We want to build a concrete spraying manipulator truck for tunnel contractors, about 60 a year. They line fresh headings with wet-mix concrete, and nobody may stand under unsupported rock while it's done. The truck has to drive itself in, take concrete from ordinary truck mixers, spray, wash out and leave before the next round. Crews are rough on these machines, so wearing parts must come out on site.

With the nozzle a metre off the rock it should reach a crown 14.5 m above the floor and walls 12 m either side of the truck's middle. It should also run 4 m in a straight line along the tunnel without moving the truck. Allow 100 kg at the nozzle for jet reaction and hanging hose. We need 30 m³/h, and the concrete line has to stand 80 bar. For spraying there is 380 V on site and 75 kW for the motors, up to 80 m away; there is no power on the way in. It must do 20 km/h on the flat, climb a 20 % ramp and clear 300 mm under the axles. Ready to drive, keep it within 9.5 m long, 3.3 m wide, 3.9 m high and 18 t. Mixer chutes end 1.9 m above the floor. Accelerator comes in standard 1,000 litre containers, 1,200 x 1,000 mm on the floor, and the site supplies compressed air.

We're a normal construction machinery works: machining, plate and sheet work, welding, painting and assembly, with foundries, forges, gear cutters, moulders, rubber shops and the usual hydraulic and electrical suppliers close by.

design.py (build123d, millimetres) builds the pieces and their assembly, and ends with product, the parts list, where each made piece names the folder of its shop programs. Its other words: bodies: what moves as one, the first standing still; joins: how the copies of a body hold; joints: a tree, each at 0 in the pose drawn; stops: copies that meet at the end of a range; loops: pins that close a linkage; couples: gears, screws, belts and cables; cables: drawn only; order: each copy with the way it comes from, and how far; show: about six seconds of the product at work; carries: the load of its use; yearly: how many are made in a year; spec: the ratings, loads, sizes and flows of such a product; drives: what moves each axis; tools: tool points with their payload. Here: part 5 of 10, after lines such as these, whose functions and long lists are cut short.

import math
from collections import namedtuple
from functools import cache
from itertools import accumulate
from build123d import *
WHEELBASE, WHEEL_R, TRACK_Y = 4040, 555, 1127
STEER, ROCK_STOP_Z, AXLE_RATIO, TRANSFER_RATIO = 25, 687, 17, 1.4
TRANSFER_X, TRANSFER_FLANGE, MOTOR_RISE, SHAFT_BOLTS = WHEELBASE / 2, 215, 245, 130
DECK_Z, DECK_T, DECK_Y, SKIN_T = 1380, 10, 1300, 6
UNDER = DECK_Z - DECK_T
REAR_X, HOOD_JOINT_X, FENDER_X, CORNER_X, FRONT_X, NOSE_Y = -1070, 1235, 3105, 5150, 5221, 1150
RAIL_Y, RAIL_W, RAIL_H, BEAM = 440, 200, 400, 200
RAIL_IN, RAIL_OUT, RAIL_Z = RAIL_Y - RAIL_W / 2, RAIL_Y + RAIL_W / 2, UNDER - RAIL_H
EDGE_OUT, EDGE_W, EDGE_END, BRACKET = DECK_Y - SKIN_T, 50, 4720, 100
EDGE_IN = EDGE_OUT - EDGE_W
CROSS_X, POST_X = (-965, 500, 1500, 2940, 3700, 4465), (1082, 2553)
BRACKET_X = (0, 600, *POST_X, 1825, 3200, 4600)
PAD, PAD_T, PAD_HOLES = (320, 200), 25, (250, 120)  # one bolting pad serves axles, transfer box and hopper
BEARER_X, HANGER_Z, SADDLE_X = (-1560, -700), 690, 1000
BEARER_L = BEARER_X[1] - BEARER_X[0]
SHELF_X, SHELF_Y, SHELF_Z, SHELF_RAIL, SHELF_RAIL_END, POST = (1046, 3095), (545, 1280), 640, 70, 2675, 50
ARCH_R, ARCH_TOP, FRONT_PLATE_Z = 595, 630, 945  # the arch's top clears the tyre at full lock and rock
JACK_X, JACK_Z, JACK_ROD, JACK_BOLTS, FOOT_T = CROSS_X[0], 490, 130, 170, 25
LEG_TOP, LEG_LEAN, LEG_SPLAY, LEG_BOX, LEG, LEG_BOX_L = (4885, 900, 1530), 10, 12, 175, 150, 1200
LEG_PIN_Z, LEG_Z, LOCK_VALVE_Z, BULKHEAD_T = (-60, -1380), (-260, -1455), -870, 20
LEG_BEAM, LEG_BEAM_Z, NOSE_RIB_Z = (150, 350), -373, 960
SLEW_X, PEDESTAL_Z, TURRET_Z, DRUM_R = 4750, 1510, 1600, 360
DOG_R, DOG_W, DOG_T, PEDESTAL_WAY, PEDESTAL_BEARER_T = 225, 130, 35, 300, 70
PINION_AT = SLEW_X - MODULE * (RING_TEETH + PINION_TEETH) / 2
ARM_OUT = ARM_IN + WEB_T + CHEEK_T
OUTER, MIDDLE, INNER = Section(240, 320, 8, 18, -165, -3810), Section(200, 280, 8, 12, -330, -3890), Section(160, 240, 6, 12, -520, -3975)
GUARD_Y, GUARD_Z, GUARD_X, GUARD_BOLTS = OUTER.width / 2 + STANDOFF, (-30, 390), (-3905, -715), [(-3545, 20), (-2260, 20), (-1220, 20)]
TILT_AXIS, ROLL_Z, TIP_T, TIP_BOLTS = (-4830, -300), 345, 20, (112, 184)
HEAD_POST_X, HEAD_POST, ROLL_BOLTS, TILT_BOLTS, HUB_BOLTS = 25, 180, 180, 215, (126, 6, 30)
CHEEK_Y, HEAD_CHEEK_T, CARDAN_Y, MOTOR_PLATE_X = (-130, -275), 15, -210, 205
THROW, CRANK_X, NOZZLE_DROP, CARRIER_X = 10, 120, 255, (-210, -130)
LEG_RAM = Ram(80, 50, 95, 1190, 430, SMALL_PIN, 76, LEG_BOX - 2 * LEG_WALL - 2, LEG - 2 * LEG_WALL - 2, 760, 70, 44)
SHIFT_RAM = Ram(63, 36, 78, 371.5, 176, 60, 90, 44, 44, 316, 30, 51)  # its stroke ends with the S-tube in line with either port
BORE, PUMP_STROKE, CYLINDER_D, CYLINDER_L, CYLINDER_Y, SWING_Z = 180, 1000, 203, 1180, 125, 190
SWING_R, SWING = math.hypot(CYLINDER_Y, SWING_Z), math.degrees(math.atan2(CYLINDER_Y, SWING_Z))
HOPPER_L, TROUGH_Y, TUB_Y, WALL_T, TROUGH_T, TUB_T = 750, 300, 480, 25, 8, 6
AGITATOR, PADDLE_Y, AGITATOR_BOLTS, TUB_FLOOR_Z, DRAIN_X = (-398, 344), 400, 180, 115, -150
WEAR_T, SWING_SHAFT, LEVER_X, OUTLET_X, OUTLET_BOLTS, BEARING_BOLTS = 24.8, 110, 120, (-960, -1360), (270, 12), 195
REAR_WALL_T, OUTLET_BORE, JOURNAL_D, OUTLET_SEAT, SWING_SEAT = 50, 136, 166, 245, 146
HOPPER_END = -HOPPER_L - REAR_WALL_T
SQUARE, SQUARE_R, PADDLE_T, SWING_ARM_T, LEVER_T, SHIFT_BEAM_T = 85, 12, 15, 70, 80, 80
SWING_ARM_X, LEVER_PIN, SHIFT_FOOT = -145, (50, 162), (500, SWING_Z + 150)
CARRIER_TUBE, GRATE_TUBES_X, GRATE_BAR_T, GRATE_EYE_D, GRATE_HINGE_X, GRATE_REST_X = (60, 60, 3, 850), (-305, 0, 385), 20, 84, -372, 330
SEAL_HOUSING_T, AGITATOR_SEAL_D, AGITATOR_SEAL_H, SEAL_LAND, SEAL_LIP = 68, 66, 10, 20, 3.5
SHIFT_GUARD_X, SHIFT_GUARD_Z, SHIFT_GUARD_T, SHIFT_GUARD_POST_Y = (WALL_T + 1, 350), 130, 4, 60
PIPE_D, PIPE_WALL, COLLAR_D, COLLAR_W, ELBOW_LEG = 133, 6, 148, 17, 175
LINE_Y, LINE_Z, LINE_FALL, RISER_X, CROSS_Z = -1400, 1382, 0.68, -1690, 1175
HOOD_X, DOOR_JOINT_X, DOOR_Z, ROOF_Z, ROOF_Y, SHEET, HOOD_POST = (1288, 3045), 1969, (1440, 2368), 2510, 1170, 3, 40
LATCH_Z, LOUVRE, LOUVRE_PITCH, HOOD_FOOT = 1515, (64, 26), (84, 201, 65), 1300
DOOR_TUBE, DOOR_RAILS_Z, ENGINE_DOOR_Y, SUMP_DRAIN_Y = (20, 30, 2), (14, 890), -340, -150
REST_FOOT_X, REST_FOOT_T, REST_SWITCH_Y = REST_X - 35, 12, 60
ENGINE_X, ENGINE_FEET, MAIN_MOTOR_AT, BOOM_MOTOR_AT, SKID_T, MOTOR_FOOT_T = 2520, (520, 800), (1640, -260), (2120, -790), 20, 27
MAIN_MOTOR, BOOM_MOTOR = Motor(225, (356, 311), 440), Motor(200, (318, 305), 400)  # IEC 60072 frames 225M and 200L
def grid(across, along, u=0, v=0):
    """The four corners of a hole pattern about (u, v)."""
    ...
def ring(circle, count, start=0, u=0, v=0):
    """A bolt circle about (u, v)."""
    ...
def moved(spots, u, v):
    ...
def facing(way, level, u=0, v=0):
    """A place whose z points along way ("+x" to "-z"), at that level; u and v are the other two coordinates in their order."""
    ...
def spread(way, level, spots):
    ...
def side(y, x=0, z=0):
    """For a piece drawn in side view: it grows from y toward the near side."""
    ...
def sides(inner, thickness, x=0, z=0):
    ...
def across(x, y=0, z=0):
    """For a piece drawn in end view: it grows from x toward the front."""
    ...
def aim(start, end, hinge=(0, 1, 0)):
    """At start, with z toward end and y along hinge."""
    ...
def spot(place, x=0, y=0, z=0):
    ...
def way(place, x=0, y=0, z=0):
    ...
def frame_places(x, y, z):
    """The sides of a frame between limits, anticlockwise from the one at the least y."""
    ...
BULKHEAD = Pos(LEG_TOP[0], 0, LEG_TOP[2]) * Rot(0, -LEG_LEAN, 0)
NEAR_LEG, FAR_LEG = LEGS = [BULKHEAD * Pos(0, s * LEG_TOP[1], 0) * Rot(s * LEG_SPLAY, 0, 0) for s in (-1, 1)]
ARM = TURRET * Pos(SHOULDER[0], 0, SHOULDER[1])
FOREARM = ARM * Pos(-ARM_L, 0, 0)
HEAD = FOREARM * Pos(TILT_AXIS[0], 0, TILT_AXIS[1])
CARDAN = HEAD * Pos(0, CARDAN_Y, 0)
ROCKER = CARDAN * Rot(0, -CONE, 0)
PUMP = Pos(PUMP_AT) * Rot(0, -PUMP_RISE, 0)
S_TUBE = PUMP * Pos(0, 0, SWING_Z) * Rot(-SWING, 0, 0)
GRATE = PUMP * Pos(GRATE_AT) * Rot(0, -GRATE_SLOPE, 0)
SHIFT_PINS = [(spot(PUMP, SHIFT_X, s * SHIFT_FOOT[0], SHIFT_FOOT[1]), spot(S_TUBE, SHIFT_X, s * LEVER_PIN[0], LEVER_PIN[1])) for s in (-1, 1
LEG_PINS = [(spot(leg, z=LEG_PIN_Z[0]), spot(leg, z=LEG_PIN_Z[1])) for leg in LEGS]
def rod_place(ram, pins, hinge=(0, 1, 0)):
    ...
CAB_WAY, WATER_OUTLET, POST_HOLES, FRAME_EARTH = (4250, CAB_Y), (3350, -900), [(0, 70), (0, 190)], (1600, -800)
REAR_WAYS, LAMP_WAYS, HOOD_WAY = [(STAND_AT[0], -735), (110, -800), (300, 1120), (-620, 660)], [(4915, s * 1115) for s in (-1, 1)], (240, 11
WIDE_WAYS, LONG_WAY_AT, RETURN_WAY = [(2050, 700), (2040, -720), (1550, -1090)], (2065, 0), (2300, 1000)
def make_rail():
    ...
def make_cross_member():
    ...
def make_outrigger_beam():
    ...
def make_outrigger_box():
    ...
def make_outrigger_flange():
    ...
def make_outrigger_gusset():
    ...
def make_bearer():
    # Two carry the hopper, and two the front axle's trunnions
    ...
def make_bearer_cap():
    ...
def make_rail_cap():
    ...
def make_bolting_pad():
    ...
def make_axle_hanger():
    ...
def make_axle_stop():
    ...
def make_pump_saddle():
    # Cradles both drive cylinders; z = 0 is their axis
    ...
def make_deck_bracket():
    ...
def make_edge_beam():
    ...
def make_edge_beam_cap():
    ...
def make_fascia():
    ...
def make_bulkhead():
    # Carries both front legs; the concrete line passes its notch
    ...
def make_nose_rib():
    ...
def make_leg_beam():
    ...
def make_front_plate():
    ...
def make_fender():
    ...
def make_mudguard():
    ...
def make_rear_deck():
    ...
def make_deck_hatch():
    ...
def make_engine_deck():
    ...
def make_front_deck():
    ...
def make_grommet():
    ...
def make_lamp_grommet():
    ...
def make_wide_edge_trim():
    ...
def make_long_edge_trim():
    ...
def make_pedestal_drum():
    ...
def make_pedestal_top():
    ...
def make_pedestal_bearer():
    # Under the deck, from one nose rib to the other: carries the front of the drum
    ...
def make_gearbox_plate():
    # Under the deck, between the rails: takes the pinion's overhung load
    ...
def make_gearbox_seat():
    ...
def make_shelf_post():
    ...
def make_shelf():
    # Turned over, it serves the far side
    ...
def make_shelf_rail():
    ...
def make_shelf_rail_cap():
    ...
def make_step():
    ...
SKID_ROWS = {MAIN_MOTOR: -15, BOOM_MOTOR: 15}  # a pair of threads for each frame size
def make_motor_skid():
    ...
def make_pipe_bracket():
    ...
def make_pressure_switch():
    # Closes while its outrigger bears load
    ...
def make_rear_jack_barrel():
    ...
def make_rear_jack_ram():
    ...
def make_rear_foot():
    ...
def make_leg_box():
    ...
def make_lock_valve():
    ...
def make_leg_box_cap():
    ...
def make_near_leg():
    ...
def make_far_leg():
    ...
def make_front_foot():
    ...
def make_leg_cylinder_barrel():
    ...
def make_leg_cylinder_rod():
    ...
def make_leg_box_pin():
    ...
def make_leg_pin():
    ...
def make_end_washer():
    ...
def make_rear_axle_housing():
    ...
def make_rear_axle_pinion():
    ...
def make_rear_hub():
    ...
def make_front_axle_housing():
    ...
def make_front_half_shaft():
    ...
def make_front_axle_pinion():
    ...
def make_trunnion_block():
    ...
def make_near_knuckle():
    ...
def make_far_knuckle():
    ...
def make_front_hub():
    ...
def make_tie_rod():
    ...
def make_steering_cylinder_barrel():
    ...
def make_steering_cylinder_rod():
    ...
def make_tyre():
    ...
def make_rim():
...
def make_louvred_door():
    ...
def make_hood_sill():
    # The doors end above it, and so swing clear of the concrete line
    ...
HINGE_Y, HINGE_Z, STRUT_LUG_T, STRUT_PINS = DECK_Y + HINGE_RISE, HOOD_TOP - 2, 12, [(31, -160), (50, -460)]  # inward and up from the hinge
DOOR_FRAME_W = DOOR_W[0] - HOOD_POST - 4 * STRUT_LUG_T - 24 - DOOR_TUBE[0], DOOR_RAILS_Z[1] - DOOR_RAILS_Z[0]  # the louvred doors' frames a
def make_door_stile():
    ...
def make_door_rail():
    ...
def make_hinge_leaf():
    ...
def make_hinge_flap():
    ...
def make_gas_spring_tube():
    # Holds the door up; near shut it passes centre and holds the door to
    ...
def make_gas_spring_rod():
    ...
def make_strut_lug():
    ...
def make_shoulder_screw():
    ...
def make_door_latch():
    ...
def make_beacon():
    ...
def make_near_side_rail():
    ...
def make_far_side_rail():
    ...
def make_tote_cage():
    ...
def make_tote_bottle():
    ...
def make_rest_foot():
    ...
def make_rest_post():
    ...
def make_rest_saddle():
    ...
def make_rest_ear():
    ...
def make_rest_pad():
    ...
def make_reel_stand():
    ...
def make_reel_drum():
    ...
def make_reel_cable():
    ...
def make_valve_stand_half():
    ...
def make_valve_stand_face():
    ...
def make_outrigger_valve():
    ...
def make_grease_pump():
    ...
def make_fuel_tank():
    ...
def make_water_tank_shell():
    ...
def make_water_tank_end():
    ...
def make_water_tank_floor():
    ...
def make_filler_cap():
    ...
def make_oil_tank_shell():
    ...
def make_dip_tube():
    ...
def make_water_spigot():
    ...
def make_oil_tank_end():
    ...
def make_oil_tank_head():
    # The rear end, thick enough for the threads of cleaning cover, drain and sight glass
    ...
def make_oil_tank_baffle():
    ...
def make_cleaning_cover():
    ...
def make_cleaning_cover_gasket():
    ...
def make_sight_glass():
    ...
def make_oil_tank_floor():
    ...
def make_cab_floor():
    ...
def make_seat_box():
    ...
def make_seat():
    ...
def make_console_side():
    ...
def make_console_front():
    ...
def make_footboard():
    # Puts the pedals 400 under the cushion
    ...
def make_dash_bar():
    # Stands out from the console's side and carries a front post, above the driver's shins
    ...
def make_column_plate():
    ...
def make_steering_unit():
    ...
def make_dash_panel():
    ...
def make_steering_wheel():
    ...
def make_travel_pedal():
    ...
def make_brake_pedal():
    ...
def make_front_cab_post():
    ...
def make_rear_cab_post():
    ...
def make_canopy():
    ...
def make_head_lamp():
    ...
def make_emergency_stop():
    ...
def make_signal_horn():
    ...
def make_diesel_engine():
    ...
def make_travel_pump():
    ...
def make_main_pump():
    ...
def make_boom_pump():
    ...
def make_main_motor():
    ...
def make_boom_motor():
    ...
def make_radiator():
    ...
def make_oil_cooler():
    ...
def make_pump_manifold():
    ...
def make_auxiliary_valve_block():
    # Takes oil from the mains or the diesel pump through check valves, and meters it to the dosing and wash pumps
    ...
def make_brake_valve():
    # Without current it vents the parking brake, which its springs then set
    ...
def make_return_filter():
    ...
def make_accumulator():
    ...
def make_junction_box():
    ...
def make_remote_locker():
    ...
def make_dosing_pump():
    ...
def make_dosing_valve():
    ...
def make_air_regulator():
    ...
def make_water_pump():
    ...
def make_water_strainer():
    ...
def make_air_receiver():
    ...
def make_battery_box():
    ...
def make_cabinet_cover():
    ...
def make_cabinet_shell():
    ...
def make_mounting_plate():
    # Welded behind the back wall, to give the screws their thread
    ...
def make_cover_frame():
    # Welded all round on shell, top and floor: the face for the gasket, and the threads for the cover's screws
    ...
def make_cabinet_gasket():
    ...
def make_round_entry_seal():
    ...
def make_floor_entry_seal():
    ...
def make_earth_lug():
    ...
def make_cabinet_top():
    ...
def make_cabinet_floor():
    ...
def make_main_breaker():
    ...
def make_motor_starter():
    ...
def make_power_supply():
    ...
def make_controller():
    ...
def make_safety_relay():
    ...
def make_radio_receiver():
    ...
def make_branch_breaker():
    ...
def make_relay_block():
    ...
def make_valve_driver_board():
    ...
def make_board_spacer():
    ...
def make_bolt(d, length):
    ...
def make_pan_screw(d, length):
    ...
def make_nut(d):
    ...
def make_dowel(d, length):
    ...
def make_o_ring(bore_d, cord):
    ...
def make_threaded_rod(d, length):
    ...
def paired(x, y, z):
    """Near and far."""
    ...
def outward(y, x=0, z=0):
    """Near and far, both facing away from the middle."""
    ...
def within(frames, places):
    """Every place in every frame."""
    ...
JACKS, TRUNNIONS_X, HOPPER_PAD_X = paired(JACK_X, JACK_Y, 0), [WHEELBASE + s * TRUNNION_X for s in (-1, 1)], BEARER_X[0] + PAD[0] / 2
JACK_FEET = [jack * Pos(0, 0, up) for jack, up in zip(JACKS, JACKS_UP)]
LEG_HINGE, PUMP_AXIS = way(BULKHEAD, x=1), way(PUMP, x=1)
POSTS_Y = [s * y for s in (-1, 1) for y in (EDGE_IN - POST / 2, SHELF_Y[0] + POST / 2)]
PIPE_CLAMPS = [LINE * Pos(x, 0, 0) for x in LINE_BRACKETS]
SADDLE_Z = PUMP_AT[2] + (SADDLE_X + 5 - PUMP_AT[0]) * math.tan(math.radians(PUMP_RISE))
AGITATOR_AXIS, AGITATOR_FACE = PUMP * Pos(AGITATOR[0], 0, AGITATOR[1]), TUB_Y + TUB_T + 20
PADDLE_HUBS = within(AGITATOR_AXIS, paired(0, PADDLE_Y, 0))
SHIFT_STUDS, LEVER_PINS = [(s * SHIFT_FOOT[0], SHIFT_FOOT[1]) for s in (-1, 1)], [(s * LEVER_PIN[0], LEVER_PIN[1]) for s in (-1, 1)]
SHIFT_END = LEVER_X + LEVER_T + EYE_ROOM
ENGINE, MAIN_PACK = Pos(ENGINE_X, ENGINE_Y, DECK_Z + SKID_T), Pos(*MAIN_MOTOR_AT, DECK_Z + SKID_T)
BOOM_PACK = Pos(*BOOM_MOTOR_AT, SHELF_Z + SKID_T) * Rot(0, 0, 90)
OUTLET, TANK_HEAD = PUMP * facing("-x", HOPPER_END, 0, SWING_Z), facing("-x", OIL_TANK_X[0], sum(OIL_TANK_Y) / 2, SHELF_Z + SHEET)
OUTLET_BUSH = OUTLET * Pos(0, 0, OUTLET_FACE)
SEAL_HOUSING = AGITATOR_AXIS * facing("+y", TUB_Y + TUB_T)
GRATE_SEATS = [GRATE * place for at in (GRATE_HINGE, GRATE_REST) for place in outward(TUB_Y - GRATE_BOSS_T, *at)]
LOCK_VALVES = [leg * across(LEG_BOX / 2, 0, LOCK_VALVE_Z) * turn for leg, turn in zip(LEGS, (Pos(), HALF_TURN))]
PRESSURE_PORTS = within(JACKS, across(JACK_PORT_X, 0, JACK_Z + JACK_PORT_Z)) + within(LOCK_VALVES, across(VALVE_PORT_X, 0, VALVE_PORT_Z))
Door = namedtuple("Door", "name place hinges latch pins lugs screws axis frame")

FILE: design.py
def hood_door(name, end, s, reach, wall=Pos()):
    """A door behind (end = -1) or ahead of the middle post, on side s, or taken from there to another wall; pins, lugs and screws are its gas spring's, on door and post."""
    x, out = DOOR_X[end > 0], "+y" if s > 0 else "-y"
    pins = [Vector(DOOR_JOINT_X + end * (HOOD_POST / 2 + STRUT_LUG_T + 6), s * (HINGE_Y - u), HINGE_Z + v) for u, v in STRUT_PINS]
    lugs = [wall * aim(pin + (k * 6, 0, 0), pin + (k * 7, 0, 0), (0, -s, 0)) for pin, k in zip(pins, (end, -end))]
    hinges = within(wall, spread(out, s * DECK_Y, [(x - reach, HINGE_Z), (x + reach, HINGE_Z)]))
    place, latch = wall * facing(out, s * HOOD_IN, x, DOOR_Z[0]), wall * facing(out, s * DECK_Y, x, LATCH_Z)
    offset = s * (DOOR_W[1] - DOOR_W[0] + DOOR_FRAME_W[0] - DOOR_FRAME_W[1]) / 2 * (end > 0)
    frame = within(place * Pos(offset, 0), frame_places(DOOR_FRAME_W[end > 0], DOOR_RAILS_Z, -DOOR_TUBE[1] / 2))
    return Door(f"{name} door", place, hinges, latch, [spot(wall, *pin) for pin in pins], lugs, [lug * FLIP for lug in lugs], way(wall, x=1), frame)


FRONT_WALL = Pos(HOOD_X[1], ENGINE_DOOR_Y, 0) * Rot(0, 0, -90) * Pos(-DOOR_X[0], -DECK_Y, 0)
DOORS = [hood_door(f"{name} {kind}", end, s, reach) for kind, end, reach in (("cabinet", -1, 145), ("louvred", 1, 370)) for name, s in (("near", -1), ("far", 1))]
DOORS.append(hood_door("engine", -1, 1, 145, FRONT_WALL))
LAMPS = [ARM * Pos(x, LAMP_HOOD[1] / 2 - ARM_OUT, z) for x, z in LAMP_HOODS]
GUARD_POSTS = [place for x, z in GUARD_BOLTS for place in within(FOREARM, outward(OUTER.width / 2, x, z))]
ROLL_AXIS, TILT_FLANGE = HEAD * across(ROLL_FACE, 0, ROLL_Z), HEAD * facing("+y", -HEAD_POST / 2)
BRUSH_MOTOR, MIXER = CARDAN * across(MOTOR_PLATE_X + 15), ROCKER * facing("-x", CARRIER_X[0] + 25, 0, -NOZZLE_DROP)


def tank_ends(x, y, z):
    return [across(end, sum(y) / 2, z + SHEET) for end in (x[0], x[1] - SHEET)]


def pad_bolts(way, level, x):
    return spread(way, level, grid(*PAD_HOLES, x, -RAIL_Y) + grid(*PAD_HOLES, x, RAIL_Y))


if __name__ == "__main__":
    rail = make_rail()
    cross_member = make_cross_member()
    gearbox_plate = make_gearbox_plate()
    pump_saddle = make_pump_saddle()
    outrigger_beam = make_outrigger_beam()
    outrigger_box = make_outrigger_box()
    outrigger_flange = make_outrigger_flange()
    bearer = make_bearer()
    outrigger_gusset = make_outrigger_gusset()
    bearer_cap = make_bearer_cap()
    rail_cap = make_rail_cap()
    axle_hanger = make_axle_hanger()
    axle_stop = make_axle_stop()
    bolting_pad = make_bolting_pad()
    deck_bracket = make_deck_bracket()
    edge_beam = make_edge_beam()
    edge_beam_cap = make_edge_beam_cap()
    bulkhead = make_bulkhead()
    nose_rib = make_nose_rib()
    leg_beam = make_leg_beam()
    pedestal_bearer = make_pedestal_bearer()
    front_plate = make_front_plate()
    mudguard = make_mudguard()
    shelf_post = make_shelf_post()
    shelf = make_shelf()
    shelf_rail = make_shelf_rail()
    shelf_rail_cap = make_shelf_rail_cap()
    motor_skid = make_motor_skid()
    fascia = make_fascia()
    fender = make_fender()
    step = make_step()
    rear_deck = make_rear_deck()
    engine_deck = make_engine_deck()
    front_deck = make_front_deck()
    leg_box = make_leg_box()
    leg_box_cap = make_leg_box_cap()
    pedestal_drum = make_pedestal_drum()
    pedestal_top = make_pedestal_top()
    gearbox_seat = make_gearbox_seat()
    pipe_bracket = make_pipe_bracket()
    grommet = make_grommet()
    lamp_grommet = make_lamp_grommet()
    wide_edge_trim = make_wide_edge_trim()
    long_edge_trim = make_long_edge_trim()
    rear_jack_barrel = make_rear_jack_barrel()
    rear_jack_ram = make_rear_jack_ram()
    rear_foot = make_rear_foot()
    leg_cylinder_barrel = make_leg_cylinder_barrel()
    leg_cylinder_rod = make_leg_cylinder_rod()
    lock_valve = make_lock_valve()
    pressure_switch = make_pressure_switch()
    leg_box_pin = make_leg_box_pin()
    end_washer = make_end_washer()
    near_leg = make_near_leg()
    front_foot = make_front_foot()
    far_leg = make_far_leg()
    leg_pin = make_leg_pin()
    hopper_front_wall = make_hopper_front_wall()
    belly = make_belly()
    trough_side = make_trough_side()
    hopper_rear_wall = make_hopper_rear_wall()
    tub_floor = make_tub_floor()
    tub_back = make_tub_back()
    splash_plate = make_splash_plate()
    tub_side = make_tub_side()
    agitator_pad = make_agitator_pad()
    seal_housing = make_seal_housing()
    drain_ring = make_drain_ring()
    hopper_lug = make_hopper_lug()
    grate_boss = make_grate_boss()
    tail_arm = make_tail_arm()
    tail_arm_cap = make_tail_arm_cap()
    outlet_stay = make_outlet_stay()
    shift_beam = make_shift_beam()
    shift_stud = make_shift_stud()
    standoff = make_standoff()
    tail_lamp = make_tail_lamp()
    drain_door = make_drain_door()
    wear_plate = make_wear_plate()
    s_tube = make_s_tube()
    inlet_ring = make_inlet_ring()
    outlet_journal = make_outlet_journal()
    swing_arm = make_swing_arm()
    rubber_spring = make_rubber_spring()
    cutting_ring = make_cutting_ring()
    swing_bearing_housing = make_swing_bearing_housing()
    swing_bush = make_swing_bush()
    swing_seal = make_swing_seal()
    grease_nipple = make_grease_nipple()
    outlet_housing = make_outlet_housing()
    outlet_seal = make_outlet_seal()

    outlet_bush = make_outlet_bush()
    blanking_plug = make_blanking_plug()
    swing_shaft = make_swing_shaft()
    shift_lever = make_shift_lever()
    lever_pin = make_lever_pin()
    shaft_washer = make_shaft_washer()
    shaft_nut = make_shaft_nut()
    shift_cylinder_barrel = make_shift_cylinder_barrel()
    shift_cylinder_rod = make_shift_cylinder_rod()
    shift_guard = make_shift_guard()
    paddle_hub = make_paddle_hub()
    paddle = make_paddle()
    agitator_seal = make_agitator_seal()
    agitator_motor_case = make_agitator_motor_case()
    agitator_motor_shaft = make_agitator_motor_shaft()
    agitator_shaft = make_agitator_shaft()
    agitator_bearing = make_agitator_bearing()
    grate = make_grate()
    grate_bar = make_grate_bar()
    carrier_tube = make_carrier_tube()
    grate_bush = make_grate_bush()
    safety_switch = make_safety_switch()
    vibrator = make_vibrator()
    emergency_stop = make_emergency_stop()
    delivery_cylinder = make_delivery_cylinder()
    delivery_piston = make_delivery_piston()
    piston_spacer = make_piston_spacer()
    water_box_tray = make_water_box_tray()
    water_box_rear_wall = make_water_box_rear_wall()
    water_box_stay = make_water_box_stay()
    water_box_front_wall = make_water_box_front_wall()
    drain_plug = make_drain_plug()
    drive_cylinder_barrel = make_drive_cylinder_barrel()
    drive_cylinder_rod = make_drive_cylinder_rod()
    water_box_lid = make_water_box_lid()
    stroke_switch = make_stroke_switch()
    transfer_box_case = make_transfer_box_case()
    transfer_box_shaft = make_transfer_box_shaft()
    travel_motor_case = make_travel_motor_case()
    travel_motor_shaft = make_travel_motor_shaft()
    rear_axle_housing = make_rear_axle_housing()
    rear_axle_pinion = make_rear_axle_pinion()
    rear_hub = make_rear_hub()
    front_axle_housing = make_front_axle_housing()
    trunnion_block = make_trunnion_block()
    front_axle_pinion = make_front_axle_pinion()
    front_half_shaft = make_front_half_shaft()
    near_knuckle = make_near_knuckle()
    far_knuckle = make_far_knuckle()
    front_hub = make_front_hub()
    tie_rod = make_tie_rod()
    steering_cylinder_barrel = make_steering_cylinder_barrel()
    steering_cylinder_rod = make_steering_cylinder_rod()
    propeller_shaft = make_propeller_shaft()
    rim = make_rim()
    tyre = make_tyre()
    wheel_nut = make_wheel_nut()
    boom_motor = make_boom_motor()
    boom_pump = make_boom_pump()
    air_receiver = make_air_receiver()
    accumulator = make_accumulator()
    auxiliary_valve_block = make_auxiliary_valve_block()
    dosing_pump = make_dosing_pump()
    dosing_valve = make_dosing_valve()
    air_regulator = make_air_regulator()
    water_pump = make_water_pump()
    water_strainer = make_water_strainer()
    battery_box = make_battery_box()
    oil_tank_floor = make_oil_tank_floor()
    oil_tank_end = make_oil_tank_end()
    oil_tank_head = make_oil_tank_head()
    oil_tank_baffle = make_oil_tank_baffle()
    oil_tank_shell = make_oil_tank_shell()
    dip_tube = make_dip_tube()
    filler_cap = make_filler_cap()
    cleaning_cover_gasket = make_cleaning_cover_gasket()
    cleaning_cover = make_cleaning_cover()
    sight_glass = make_sight_glass()
    junction_box = make_junction_box()
    remote_locker = make_remote_locker()
    short_side_pipe = make_short_side_pipe()
    pipe_collar = make_pipe_collar()
    deck_bend = make_deck_bend()
    rear_side_pipe = make_rear_side_pipe()
    long_side_pipe = make_long_side_pipe()
    front_bend = make_front_bend()
    reducer = make_reducer()
    coupling_half = make_coupling_half()
    u_bolt = make_u_bolt()
    outlet_pipe = make_outlet_pipe()
    outlet_bend = make_outlet_bend()
    pipe_elbow = make_pipe_elbow()
    small_coupling_half = make_small_coupling_half()
    diesel_engine = make_diesel_engine()
    travel_pump = make_travel_pump()
    main_motor = make_main_motor()
    main_pump = make_main_pump()
    radiator = make_radiator()
    oil_cooler = make_oil_cooler()
    pump_manifold = make_pump_manifold()
    return_filter = make_return_filter()
    brake_valve = make_brake_valve()
    cabinet_floor = make_cabinet_floor()
    cabinet_shell = make_cabinet_shell()
    mounting_plate = make_mounting_plate()
    cover_frame = make_cover_frame()
    cabinet_top = make_cabinet_top()
    round_entry_seal = make_round_entry_seal()
    floor_entry_seal = make_floor_entry_seal()
    earth_lug = make_earth_lug()
    main_breaker = make_main_breaker()
    motor_starter = make_motor_starter()
    power_supply = make_power_supply()
    controller = make_controller()
    safety_relay = make_safety_relay()
    radio_receiver = make_radio_receiver()
    branch_breaker = make_branch_breaker()
    relay_block = make_relay_block()
    board_spacer = make_board_spacer()
    valve_driver_board = make_valve_driver_board()
    cabinet_gasket = make_cabinet_gasket()
    cabinet_cover = make_cabinet_cover()
    hood_wall = make_hood_wall()
    hood_front_wall = make_hood_front_wall()
    hood_rail = make_hood_rail()
    hood_post = make_hood_post()
    hood_roof = make_hood_roof()
    hood_sill = make_hood_sill()
    strut_lug = make_strut_lug()
    cabinet_door = make_cabinet_door()
    hinge_flap = make_hinge_flap()
    hinge_leaf = make_hinge_leaf()
    door_latch = make_door_latch()
    gas_spring_tube = make_gas_spring_tube()
    gas_spring_rod = make_gas_spring_rod()
    shoulder_screw = make_shoulder_screw()
    louvred_door = make_louvred_door()
    door_stile = make_door_stile()
    door_rail = make_door_rail()
    beacon = make_beacon()
    water_tank_floor = make_water_tank_floor()
    water_spigot = make_water_spigot()
    water_tank_end = make_water_tank_end()
    water_tank_shell = make_water_tank_shell()
    cab_floor = make_cab_floor()
    footboard = make_footboard()
    column_plate = make_column_plate()
    seat_box = make_seat_box()
    console_front = make_console_front()
    console_side = make_console_side()
    dash_bar = make_dash_bar()
    front_cab_post = make_front_cab_post()
    rear_cab_post = make_rear_cab_post()
    canopy = make_canopy()
    travel_pedal = make_travel_pedal()
    brake_pedal = make_brake_pedal()
    signal_horn = make_signal_horn()
    dash_panel = make_dash_panel()
    seat = make_seat()
    steering_unit = make_steering_unit()
    steering_wheel = make_steering_wheel()
    head_lamp = make_head_lamp()
    fuel_tank = make_fuel_tank()
    grease_pump = make_grease_pump()
    outrigger_valve = make_outrigger_valve()
    tote_cage = make_tote_cage()
    tote_bottle = make_tote_bottle()
    reel_stand = make_reel_stand()
    reel_drum = make_reel_drum()
    reel_cable = make_reel_cable()
    valve_stand_face = make_valve_stand_face()
    valve_stand_half = make_valve_stand_half()
    rest_foot = make_rest_foot()
    rest_post = make_rest_post()
    rest_saddle = make_rest_saddle()
    rest_ear = make_rest_ear()
    rest_pad = make_rest_pad()
    deck_hatch = make_deck_hatch()
    near_side_rail = make_near_side_rail()
    far_side_rail = make_far_side_rail()
    slew_gearbox_case = make_slew_gearbox_case()
    slew_pinion = make_slew_pinion()
    slew_motor_case = make_slew_motor_case()
    slew_motor_shaft = make_slew_motor_shaft()
    slewing_ring_inner = make_slewing_ring_inner()
    slewing_ring_gear = make_slewing_ring_gear()
    turret_base = make_turret_base()
    slew_dog = make_slew_dog()
    turret_front = make_turret_front()
    turret_web = make_turret_web()
    lift_lug = make_lift_lug()
    turret_side = make_turret_side()
    shoulder_ring = make_shoulder_ring()
    turret_rib = make_turret_rib()
    skirt = make_skirt()
    valve_shelf = make_valve_shelf()
    shelf_gusset = make_shelf_gusset()
    swivel_body = make_swivel_body()
    swivel_neck = make_swivel_neck()
    boom_valve_bank = make_boom_valve_bank()
    line_filter = make_line_filter()
    valve_cover = make_valve_cover()
    valve_cover_side = make_valve_cover_side()
    lift_cylinder_barrel = make_lift_cylinder_barrel()
    lift_cylinder_rod = make_lift_cylinder_rod()
    lift_foot_pin = make_lift_foot_pin()
    keeper = make_keeper()
    base_cover = make_base_cover()
    arm_bottom = make_arm_bottom()
    arm_diaphragm = make_arm_diaphragm()
    arm_top = make_arm_top()
    arm_web = make_arm_web()
    root_cheek = make_root_cheek()
    nose_cheek = make_nose_cheek()
    shoulder_boss = make_shoulder_boss()
    sleeve_hoop = make_sleeve_hoop()
    pivot_bush = make_pivot_bush()
    shoulder_pin = make_shoulder_pin()
    rod_pin = make_rod_pin()
    inner_box_half = make_inner_box_half()
    tip_plate = make_tip_plate()
    pin_boss = make_pin_boss()
    hose_arm = make_hose_arm()
    hose_bow = make_hose_bow()
    hose_u_bolt = make_hose_u_bolt()
    hose_clamp = make_hose_clamp()
    wear_pad = make_wear_pad()
    telescope_barrel = make_telescope_barrel()
    telescope_stage = make_telescope_stage()
    telescope_rod = make_telescope_rod()
    middle_box_half = make_middle_box_half()
    mouth_pad = make_mouth_pad()
    pad_screw = make_pad_screw()
    stage_pin = make_stage_pin()
    outer_box_half = make_outer_box_half()
    forearm_cheek = make_forearm_cheek()
    carrier_ring = make_carrier_ring()
    hose_portal_half = make_hose_portal_half()
    mouth_plate = make_mouth_plate()
    lug_plate = make_lug_plate()
    fold_lug = make_fold_lug()
    hose_clamp_plate = make_hose_clamp_plate()
    root_pin = make_root_pin()
    bush_carrier = make_bush_carrier()
    holding_valve = make_holding_valve()
    fold_cylinder_barrel = make_fold_cylinder_barrel()
    fold_cylinder_rod = make_fold_cylinder_rod()
    fold_foot_pin = make_fold_foot_pin()
    guard = make_guard()
    hose_saddle = make_hose_saddle()
    elbow_pin = make_elbow_pin()
    arm_sleeve = make_arm_sleeve()
    sleeve_belly = make_sleeve_belly()
    sleeve_flap = make_sleeve_flap()
    lamp_post = make_lamp_post()
    lamp_hood = make_lamp_hood()
    work_lamp = make_work_lamp()
    head_post = make_head_post()
    roll_flange = make_roll_flange()
    tilt_bracket = make_tilt_bracket()
    hose_loop = make_hose_loop()
    roll_actuator_case = make_roll_actuator_case()
    roll_actuator_shaft = make_roll_actuator_shaft()
    tilt_actuator_case = make_tilt_actuator_case()
    tilt_actuator_shaft = make_tilt_actuator_shaft()
    inner_cheek = make_inner_cheek()
    motor_plate = make_motor_plate()
    crank_bearing_plate = make_crank_bearing_plate()
    outer_cheek = make_outer_cheek()
    crank_bush = make_crank_bush()
    brush_motor_case = make_brush_motor_case()
    brush_motor_shaft = make_brush_motor_shaft()
    eccentric = make_eccentric()
    carrier_pipe = make_carrier_pipe()
    carrier_tail = make_carrier_tail()
    carrier_hanger = make_carrier_hanger()
    mixing_body = make_mixing_body()
    carrier_bridge = make_carrier_bridge()
    yaw_sleeve = make_yaw_sleeve()
    inlet_collar = make_inlet_collar()
    yaw_bush = make_yaw_bush()
    tail_ball_seat = make_tail_ball_seat()
    tail_ball = make_tail_ball()
    cardan_post = make_cardan_post()
    cardan_bush = make_cardan_bush()
    accelerator_inlet = make_accelerator_inlet()
    air_inlet = make_air_inlet()
    injector_ring = make_injector_ring()
    nozzle = make_nozzle()
    nozzle_ring = make_nozzle_ring()
    cardan_pin = make_cardan_pin()
    bolt_m16x45 = make_bolt(16, 45)
    bolt_m12x25 = make_bolt(12, 25)
    bolt_m20x45 = make_bolt(20, 45)
    bolt_m16x110 = make_bolt(16, 110)
    dowel_12x80 = make_dowel(12, 80)
    bolt_m12x35 = make_bolt(12, 35)
    tie_bar_m24x1540 = make_threaded_rod(24, 1540)
    o_ring_186x3 = make_o_ring(186, 3)
    nut_m24 = make_nut(24)
    bolt_m10x20 = make_bolt(10, 20)
    nut_m12 = make_nut(12)
    nut_m10 = make_nut(10)
    pan_screw_m5x16 = make_pan_screw(5, 16)
    pan_screw_m3x16 = make_pan_screw(3, 16)
    bolt_m20x100 = make_bolt(20, 100)
    bolt_m20x55 = make_bolt(20, 55)
    dowel_20x45 = make_dowel(20, 45)
    dowel_8x60 = make_dowel(8, 60)

    assembly = Compound(children=[
        *[across(REAR_X, s * RAIL_Y, UNDER - RAIL_H / 2) * rail for s in (-1, 1)],  # Rail
        *[side(RAIL_IN, x, UNDER - BEAM / 2) * cross_member for x in CROSS_X],  # Cross member
        side(RAIL_IN, REST_FOOT_X - 30, UNDER - BEAM / 2) * cross_member,  # Cross member-7
        Pos(PINION_AT, 0, UNDER - PAD_T) * gearbox_plate,  # Gearbox plate-1
        across(SADDLE_X, 0, SADDLE_Z) * pump_saddle,  # Pump saddle-1
        *[place * outrigger_beam for place in outward(RAIL_OUT, JACK_X, UNDER - BEAM / 2)],  # Outrigger beam
        *[place * outrigger_box for place in within(JACKS, Pos(0, 0, JACK_Z + PAD_T))],  # Outrigger box
        *[place * outrigger_flange for place in within(JACKS, Pos(0, 0, JACK_Z))],  # Outrigger flange
        *[across(BEARER_X[0], s * RAIL_Y, RAIL_Z - BEAM / 2) * bearer for s in (-1, 1)],  # Bearer
        *[place * outrigger_gusset for place in [facing("-x", JACK_X + 5, -RAIL_OUT, UNDER - BEAM), across(JACK_X - 5, RAIL_OUT, UNDER - BEAM)]],  # Outrigger gusset
        *[across(x, s * RAIL_Y, RAIL_Z - BEAM / 2) * bearer_cap for x in (BEARER_X[0] - SKIN_T, BEARER_X[1]) for s in (-1, 1)],  # Bearer cap
        *[across(REAR_X - SKIN_T, s * RAIL_Y, UNDER - RAIL_H / 2) * rail_cap for s in (-1, 1)],  # Rail cap
        *[place * axle_hanger for place in paired(0, RAIL_Y, HANGER_Z)],  # Axle hanger
        *[side(BEARER_L / 2, x, RAIL_Z - BEAM / 2) * bearer for x in TRUNNIONS_X],  # Bearer
        *[place * bearer_cap for x in TRUNNIONS_X for place in sides(BEARER_L / 2, SKIN_T, x, RAIL_Z - BEAM / 2)],  # Bearer cap
        *[place * axle_stop for place in paired(WHEELBASE, RAIL_Y, ROCK_STOP_Z)],  # Axle stop
        *[place * bolting_pad for place in paired(HOPPER_PAD_X, RAIL_Y, RAIL_Z)],  # Bolting pad
        *[place * bolting_pad for place in paired(0, RAIL_Y, HANGER_Z - PAD_T) + paired(TRANSFER_X, RAIL_Y, RAIL_Z - PAD_T)],  # Bolting pad
        *[Pos(x, 0, RAIL_Z - BEAM - PAD_T) * Rot(0, 0, 90) * bolting_pad for x in TRUNNIONS_X],  # Bolting pad
        *[place * deck_bracket for x in BRACKET_X for place in outward(RAIL_OUT, x, UNDER - BRACKET / 2)],  # Deck bracket
        *[across(REAR_X, s * (EDGE_IN + EDGE_W / 2), UNDER - BRACKET / 2) * edge_beam for s in (-1, 1)],  # Edge beam
        *[across(x, s * (EDGE_IN + EDGE_W / 2), UNDER - BRACKET / 2) * edge_beam_cap for x in (REAR_X - SKIN_T, EDGE_END) for s in (-1, 1)],  # Edge beam cap
        BULKHEAD * across(-LEG_BOX / 2 - BULKHEAD_T) * bulkhead,  # Bulkhead-1
        *[place * nose_rib for place in sides(RAIL_IN, BULKHEAD_T, FRONT_X - SKIN_T, UNDER)],  # Nose rib
        *[place * leg_beam for place in within(BULKHEAD, outward(RAIL_IN + BULKHEAD_T, (LEG_BEAM[0] - LEG_BOX) / 2, LEG_BEAM_Z))],  # Leg beam
        Pos(SLEW_X, 0, UNDER - PEDESTAL_BEARER_T) * pedestal_bearer,  # Pedestal bearer-1
        Pos(FRONT_X, 0, FRONT_PLATE_Z) * front_plate,  # Front plate-1
        *[place * mudguard for x in (0, WHEELBASE) for place in sides(960, 320, x, UNDER - BRACKET)],  # Mudguard
        *[Pos(x, y, SHELF_Z) * shelf_post for x in POST_X for y in POSTS_Y],  # Shelf post
        Pos(0, 0, SHELF_Z - DECK_T) * shelf,  # Shelf-1
        facing("-z", SHELF_Z) * shelf,  # Shelf-2
        *[across(SHELF_X[0], s * (SHELF_Y[1] - SHELF_RAIL / 2), SHELF_Z - DECK_T - SHELF_RAIL / 2) * shelf_rail for s in (-1, 1)],  # Shelf rail
        *[across(x, s * (SHELF_Y[1] - SHELF_RAIL / 2), SHELF_Z - DECK_T - SHELF_RAIL / 2) * shelf_rail_cap for x in (SHELF_X[0] - SKIN_T, SHELF_RAIL_END) for s in (-1, 1)],  # Shelf rail cap
        *[place * motor_skid for place in within(BOOM_PACK, [Pos(s * BOOM_MOTOR.feet[0] / 2 - SKID_ROWS[BOOM_MOTOR], 0, -SKID_T) for s in (-1, 1)])],  # Motor skid
        *[place * fascia for place in sides(EDGE_OUT, SKIN_T, REAR_X, UNDER)],  # Fascia
        side(-EDGE_OUT, WHEELBASE, WHEEL_R) * fender,  # Fender-1
        side(DECK_Y, WHEELBASE, WHEEL_R) * fender,  # Fender-2
        side(-1120, 2885, SHELF_Z - DECK_T) * step,  # Step-1
        *[side(DECK_Y + 160, 3275, z) * step for z in (740, 1120)],  # Step
        Pos(0, 0, UNDER) * rear_deck,  # Rear deck-1
        Pos(0, 0, UNDER) * engine_deck,  # Engine deck-1
        Pos(0, 0, UNDER) * front_deck,  # Front deck-1
        *[place * leg_box for place in within(LEGS, Pos(0, 0, -LEG_BOX_L))],  # Leg box
        *[place * leg_box_cap for place in LEGS],  # Leg box cap
        Pos(SLEW_X, 0, DECK_Z) * pedestal_drum,  # Pedestal drum-1
        Pos(SLEW_X, 0, PEDESTAL_Z - PAD_T) * pedestal_top,  # Pedestal top-1
        Pos(PINION_AT, 0, DECK_Z) * gearbox_seat,  # Gearbox seat-1
        *[place * motor_skid for place in within(ENGINE, [Pos(x - SKID_ROWS[MAIN_MOTOR], y - math.copysign(MAIN_MOTOR.feet[1] / 2, y), -SKID_T) for x, y in grid(*ENGINE_FEET)])],  # Motor skid
        *[place * motor_skid for place in within(MAIN_PACK, [Pos(s * MAIN_MOTOR.feet[0] / 2 - SKID_ROWS[MAIN_MOTOR], 0, -SKID_T) for s in (-1, 1)])],  # Motor skid
        *[place * pipe_bracket for place in within(PIPE_CLAMPS, side(-DECK_Y - LINE_Y, 0, -PIPE_D / 2))],  # Pipe bracket
        *[place * grommet for place in spread("+z", DECK_Z, REAR_WAYS[:3]) + [facing("-z", UNDER, *CAB_WAY)]],  # Grommet
        *[place * grommet for place in spread("+z", DECK_Z, [REAR_WAYS[3], RETURN_WAY])],  # Grommet
        *[place * lamp_grommet for place in spread("+z", DECK_Z, LAMP_WAYS)],  # Lamp grommet
        *[place * wide_edge_trim for place in spread("+z", DECK_Z, WIDE_WAYS[:2])],  # Wide edge trim
        Pos(*LONG_WAY_AT, DECK_Z) * long_edge_trim,  # Long edge trim-1
        *[place * rear_jack_barrel for place in within(JACKS, Pos(0, 0, JACK_Z))],  # Rear jack barrel
        *[place * rear_jack_ram for place in within(JACK_FEET, Pos(0, 0, FOOT_T))],  # Rear jack ram
        *[place * bolt_m16x45 for place in within(JACKS, spread("-z", JACK_Z - PAD_T, grid(JACK_BOLTS, JACK_BOLTS)))],  # Bolt M16x45
        *[place * rear_foot for place in JACK_FEET],  # Rear foot
        *[place * bolt_m20x45 for place in within(JACK_FEET, facing("-z", 16))],  # Bolt M20x45
        *[aim(*pins, LEG_HINGE) * leg_cylinder_barrel for pins in LEG_PINS],  # Leg cylinder barrel
        *[rod_place(LEG_RAM, pins, LEG_HINGE) * leg_cylinder_rod for pins in LEG_PINS],  # Leg cylinder rod
        *[place * lock_valve for place in LOCK_VALVES],  # Lock valve
        *[place * pressure_switch for place in PRESSURE_PORTS],  # Pressure switch
        *[place * leg_box_pin for place in within(LEGS, facing("-x", LEG_BOX / 2, 0, LEG_PIN_Z[0]))],  # Leg box pin
        *[place * end_washer for place in within(LEGS, facing("-x", -LEG_BOX / 2, 0, LEG_PIN_Z[0]))],  # End washer
        *[place * bolt_m12x25 for place in within(LEGS, facing("-x", -LEG_BOX / 2 - 8, 0, LEG_PIN_Z[0]))],  # Bolt M12x25
        NEAR_LEG * Pos(0, 0, LEG_Z[1]) * near_leg,  # Near leg-1
        Pos(spot(NEAR_LEG, z=LEG_Z[1])) * Pos(0, 0, -FOOT_T) * front_foot,  # Front foot-1
        FAR_LEG * Pos(0, 0, LEG_Z[1]) * far_leg,  # Far leg-1
        Pos(spot(FAR_LEG, z=LEG_Z[1])) * Pos(0, 0, -FOOT_T) * front_foot,  # Front foot-2
        *[place * leg_pin for place in within(LEGS, facing("-x", LEG / 2, 0, LEG_PIN_Z[1]))],  # Leg pin
        *[place * end_washer for place in within(LEGS, facing("-x", -LEG / 2, 0, LEG_PIN_Z[1]))],  # End washer
        *[place * bolt_m12x25 for place in within(LEGS, facing("-x", -LEG / 2 - 8, 0, LEG_PIN_Z[1]))],  # Bolt M12x25
        PUMP * across(0) * hopper_front_wall,  # Hopper front wall-1
        PUMP * side(TROUGH_Y) * belly,  # Belly-1
        *[place * trough_side for place in within(PUMP, sides(TROUGH_Y, TROUGH_T))],  # Trough side
        PUMP * across(HOPPER_END) * hopper_rear_wall,  # Hopper rear wall-1
        *[place * tub_floor for place in within(PUMP, sides(TROUGH_Y, TUB_Y - TROUGH_Y))],  # Tub floor
        PUMP * side(TUB_Y) * tub_back,  # Tub back-1
        PUMP * side(TUB_Y) * splash_plate,  # Splash plate-1
        *[place * tub_side for place in within(PUMP, sides(TUB_Y, TUB_T))],  # Tub side
        AGITATOR_AXIS * side(-TUB_Y - TUB_T) * agitator_pad,  # Agitator pad-1
        SEAL_HOUSING * seal_housing,  # Seal housing-1

        PUMP * Pos(DRAIN_X, 0, DRAIN_Z) * drain_ring,  # Drain ring-1
        *[place * hopper_lug for place in [Pos(HOPPER_PAD_X, -RAIL_Y, RAIL_Z + PAD_T) * HALF_TURN, Pos(HOPPER_PAD_X, RAIL_Y, RAIL_Z + PAD_T)]],  # Hopper lug
        *[place * grate_boss for place in GRATE_SEATS],  # Grate boss
        *[place * tail_arm for place in within(PUMP, spread("+x", TAIL_ARM_X[0], TAIL_ARMS))],  # Tail arm
        *[place * tail_arm_cap for place in within(PUMP, spread("-x", TAIL_ARM_X[0], TAIL_ARMS))],  # Tail arm cap
        PUMP * side(-180, HOPPER_END, 105) * outlet_stay,  # Outlet stay-1
        PUMP * across(WALL_T, 0, SHIFT_FOOT[1]) * shift_beam,  # Shift beam-1
        *[place * shift_stud for place in within(PUMP, spread("+x", WALL_T + SHIFT_BEAM_T, SHIFT_STUDS))],  # Shift stud
        *[place * standoff for place in within(PUMP, paired(SHIFT_GUARD_POST_X, SHIFT_GUARD_POST_Y, SHIFT_BEAM_TOP))],  # Standoff
        *[place * tail_lamp for place in within(PUMP, spread("-x", TAIL_ARM_X[0] - 10, TAIL_ARMS))],  # Tail lamp
        PUMP * Pos(DRAIN_X, 0, DRAIN_Z - 12) * drain_door,  # Drain door-1
        *[place * bolt_m12x25 for place in within(PUMP, spread("-z", DRAIN_Z - 12, moved(DRAIN_BOLTS, DRAIN_X, 0)))],  # Bolt M12x25
        PUMP * across(-WEAR_T) * wear_plate,  # Wear plate-1
        *[place * bolt_m16x45 for place in within(PUMP, spread("+x", WALL_T, WEAR_BOLTS))],  # Bolt M16x45
        S_TUBE * Pos(INLET_X - INLET_L, 0, -SWING_R) * s_tube,  # S-tube-1
        S_TUBE * facing("-x", INLET_X, 0, -SWING_R) * inlet_ring,  # Inlet ring-1
        S_TUBE * facing("-x", JOURNAL_X) * outlet_journal,  # Outlet journal-1
        S_TUBE * across(SWING_ARM_X) * swing_arm,  # Swing arm-1
        S_TUBE * facing("-x", -WEAR_T - RING_HEAD + (SPRING_T - SPRING_FITTED) / 2, 0, -SWING_R) * rubber_spring,  # Rubber spring-1
        S_TUBE * facing("-x", -WEAR_T, 0, -SWING_R) * cutting_ring,  # Cutting ring-1
        PUMP * across(WALL_T, 0, SWING_Z) * swing_bearing_housing,  # Swing bearing housing-1
        PUMP * across(LEVER_X - 5, 0, SWING_Z) * swing_bush,  # Swing bush-1
        PUMP * facing("-x", LEVER_X - 105, 0, SWING_Z) * swing_seal,  # Swing seal-1
        PUMP * across(SWING_GREASE_X, 0, SWING_Z) * facing("+y", SWING_HUB / 2) * grease_nipple,  # Grease nipple-1
        *[place * bolt_m12x35 for place in within(PUMP, spread("+x", WALL_T + 20, ring(BEARING_BOLTS, 4, 45, 0, SWING_Z)))],  # Bolt M12x35
        OUTLET * outlet_housing,  # Outlet housing-1
        *[place * outlet_seal for place in within(OUTLET_BUSH, [Pos(0, 0, OUTLET_BUSH_L), facing("-z", WIPER_Z)])],  # Outlet seal
        OUTLET_BUSH * outlet_bush,  # Outlet bush-1
        *[place * bolt_m12x35 for place in within(OUTLET_BUSH, spread("-z", -BUSH_FLANGE_T, OUTLET_BUSH_BOLTS))],  # Bolt M12x35
        OUTLET * facing("+y", OUTLET_SEAT / 2 - 1.5, 0, OUTLET_GREASE[1]) * blanking_plug,  # Blanking plug-1
        OUTLET * Pos(0, OUTLET_GREASE[0], 20) * grease_nipple,  # Grease nipple-2
        *[place * bolt_m12x35 for place in within(PUMP, spread("-x", HOPPER_END - 20, ring(*OUTLET_BOLTS, 0, 0, SWING_Z)))],  # Bolt M12x35
        S_TUBE * across(SWING_ARM_X + 1) * swing_shaft,  # Swing shaft-1
        S_TUBE * across(LEVER_X) * shift_lever,  # Shift lever-1
        *[place * lever_pin for place in within(S_TUBE, spread("+x", LEVER_X, LEVER_PINS))],  # Lever pin
        *[place * shaft_washer for place in within(S_TUBE, [facing("-x", SWING_ARM_X), across(LEVER_X + LEVER_T)])],  # Shaft washer
        *[place * shaft_nut for place in within(S_TUBE, [facing("-x", SWING_ARM_X - SHAFT_WASHER_T), *[across(LEVER_X + LEVER_T + SHAFT_WASHER_T + k * SHAFT_NUT[1]) for k in (0, 1)]])],  # Shaft nut
        *[place * bolt_m16x110 for place in within(S_TUBE * across(LEVER_X), spread("+x", LEVER_HALF, PINCH_BOLTS))],  # Bolt M16x110
        *[aim(*pins, PUMP_AXIS) * shift_cylinder_barrel for pins in SHIFT_PINS],  # Shift cylinder barrel
        *[rod_place(SHIFT_RAM, pins, PUMP_AXIS) * shift_cylinder_rod for pins in SHIFT_PINS],  # Shift cylinder rod
        *[place * end_washer for place in within(S_TUBE, spread("+x", SHIFT_END, LEVER_PINS))],  # End washer
        *[place * bolt_m12x25 for place in within(S_TUBE, spread("+x", SHIFT_END + 8, LEVER_PINS))],  # Bolt M12x25
        *[place * end_washer for place in within(PUMP, spread("+x", SHIFT_END, SHIFT_STUDS))],  # End washer
        *[place * bolt_m12x25 for place in within(PUMP, spread("+x", SHIFT_END + 8, SHIFT_STUDS))],  # Bolt M12x25
        *[PUMP * Pos(sum(SHIFT_GUARD_X) / 2, 0) * Rot(0, 0, turn) * shift_guard for turn in (180, 0)],  # Shift guard
        *[place * bolt_m10x20 for x, z in SHIFT_GUARD_BOLTS for place in within(PUMP, outward(SHIFT_BEAM_Y + SHIFT_GUARD_T, x, z))],  # Bolt M10x20
        *[place * bolt_m10x20 for place in within(PUMP, paired(SHIFT_GUARD_POST_X, SHIFT_GUARD_POST_Y, SHIFT_GUARD_TOP + SHIFT_GUARD_T))],  # Bolt M10x20
        PADDLE_HUBS[0] * side(HUB_L / 2) * paddle_hub,  # Paddle hub-1
        *[PADDLE_HUBS[0] * Rot(0, turn, 0) * across(-PADDLE_T / 2, 0, 40) * paddle for turn in (0, 180)],  # Paddle
        PADDLE_HUBS[1] * side(HUB_L / 2) * paddle_hub,  # Paddle hub-2
        *[PADDLE_HUBS[1] * Rot(0, turn, 0) * across(-PADDLE_T / 2, 0, 40) * paddle for turn in (0, 180)],  # Paddle
        *[place * agitator_seal for place in within(SEAL_HOUSING, [facing("-z", z) for z in SEAL_HEELS])],  # Agitator seal
        SEAL_HOUSING * facing("+y", 107.5, 0, PURGE_Z) * grease_nipple,  # Grease nipple-3
        SEAL_HOUSING * Pos(0, 0, SEAL_HOUSING_T) * agitator_motor_case,  # Agitator motor case-1
        SEAL_HOUSING * Pos(0, 0, SEAL_HOUSING_T) * agitator_motor_shaft,  # Agitator motor shaft-1
        AGITATOR_AXIS * side(PADDLE_Y) * agitator_shaft,  # Agitator shaft-1
        *[place * dowel_12x80 for place in within(PADDLE_HUBS, [across(-40, s * CROSS_PIN) for s in (-1, 1)])],  # Dowel 12x80
        AGITATOR_AXIS * side(-AGITATOR_FACE) * agitator_bearing,  # Agitator bearing-1
        *[place * bolt_m12x35 for place in within(AGITATOR_AXIS * side(-AGITATOR_FACE), spread("+z", 18, ring(AGITATOR_BOLTS, 4, 45)))],  # Bolt M12x35
        *[place * bolt_m12x35 for place in within(SEAL_HOUSING, spread("+z", SEAL_HOUSING_T + 18, ring(AGITATOR_BOLTS, 4, 45)))],  # Bolt M12x35
        GRATE * grate,  # Grate-1
        *[place * grate_bar for place in within(GRATE, sides(CARRIER_TUBE[3] / 2, GRATE_BAR_T))],  # Grate bar
        *[GRATE * side(CARRIER_TUBE[3] / 2, x, -GRATE_DEPTH / 2) * carrier_tube for x in GRATE_TUBES_X],  # Carrier tube
        *[place * grate_bush for place in within(GRATE_SEATS, FLIP)],  # Grate bush
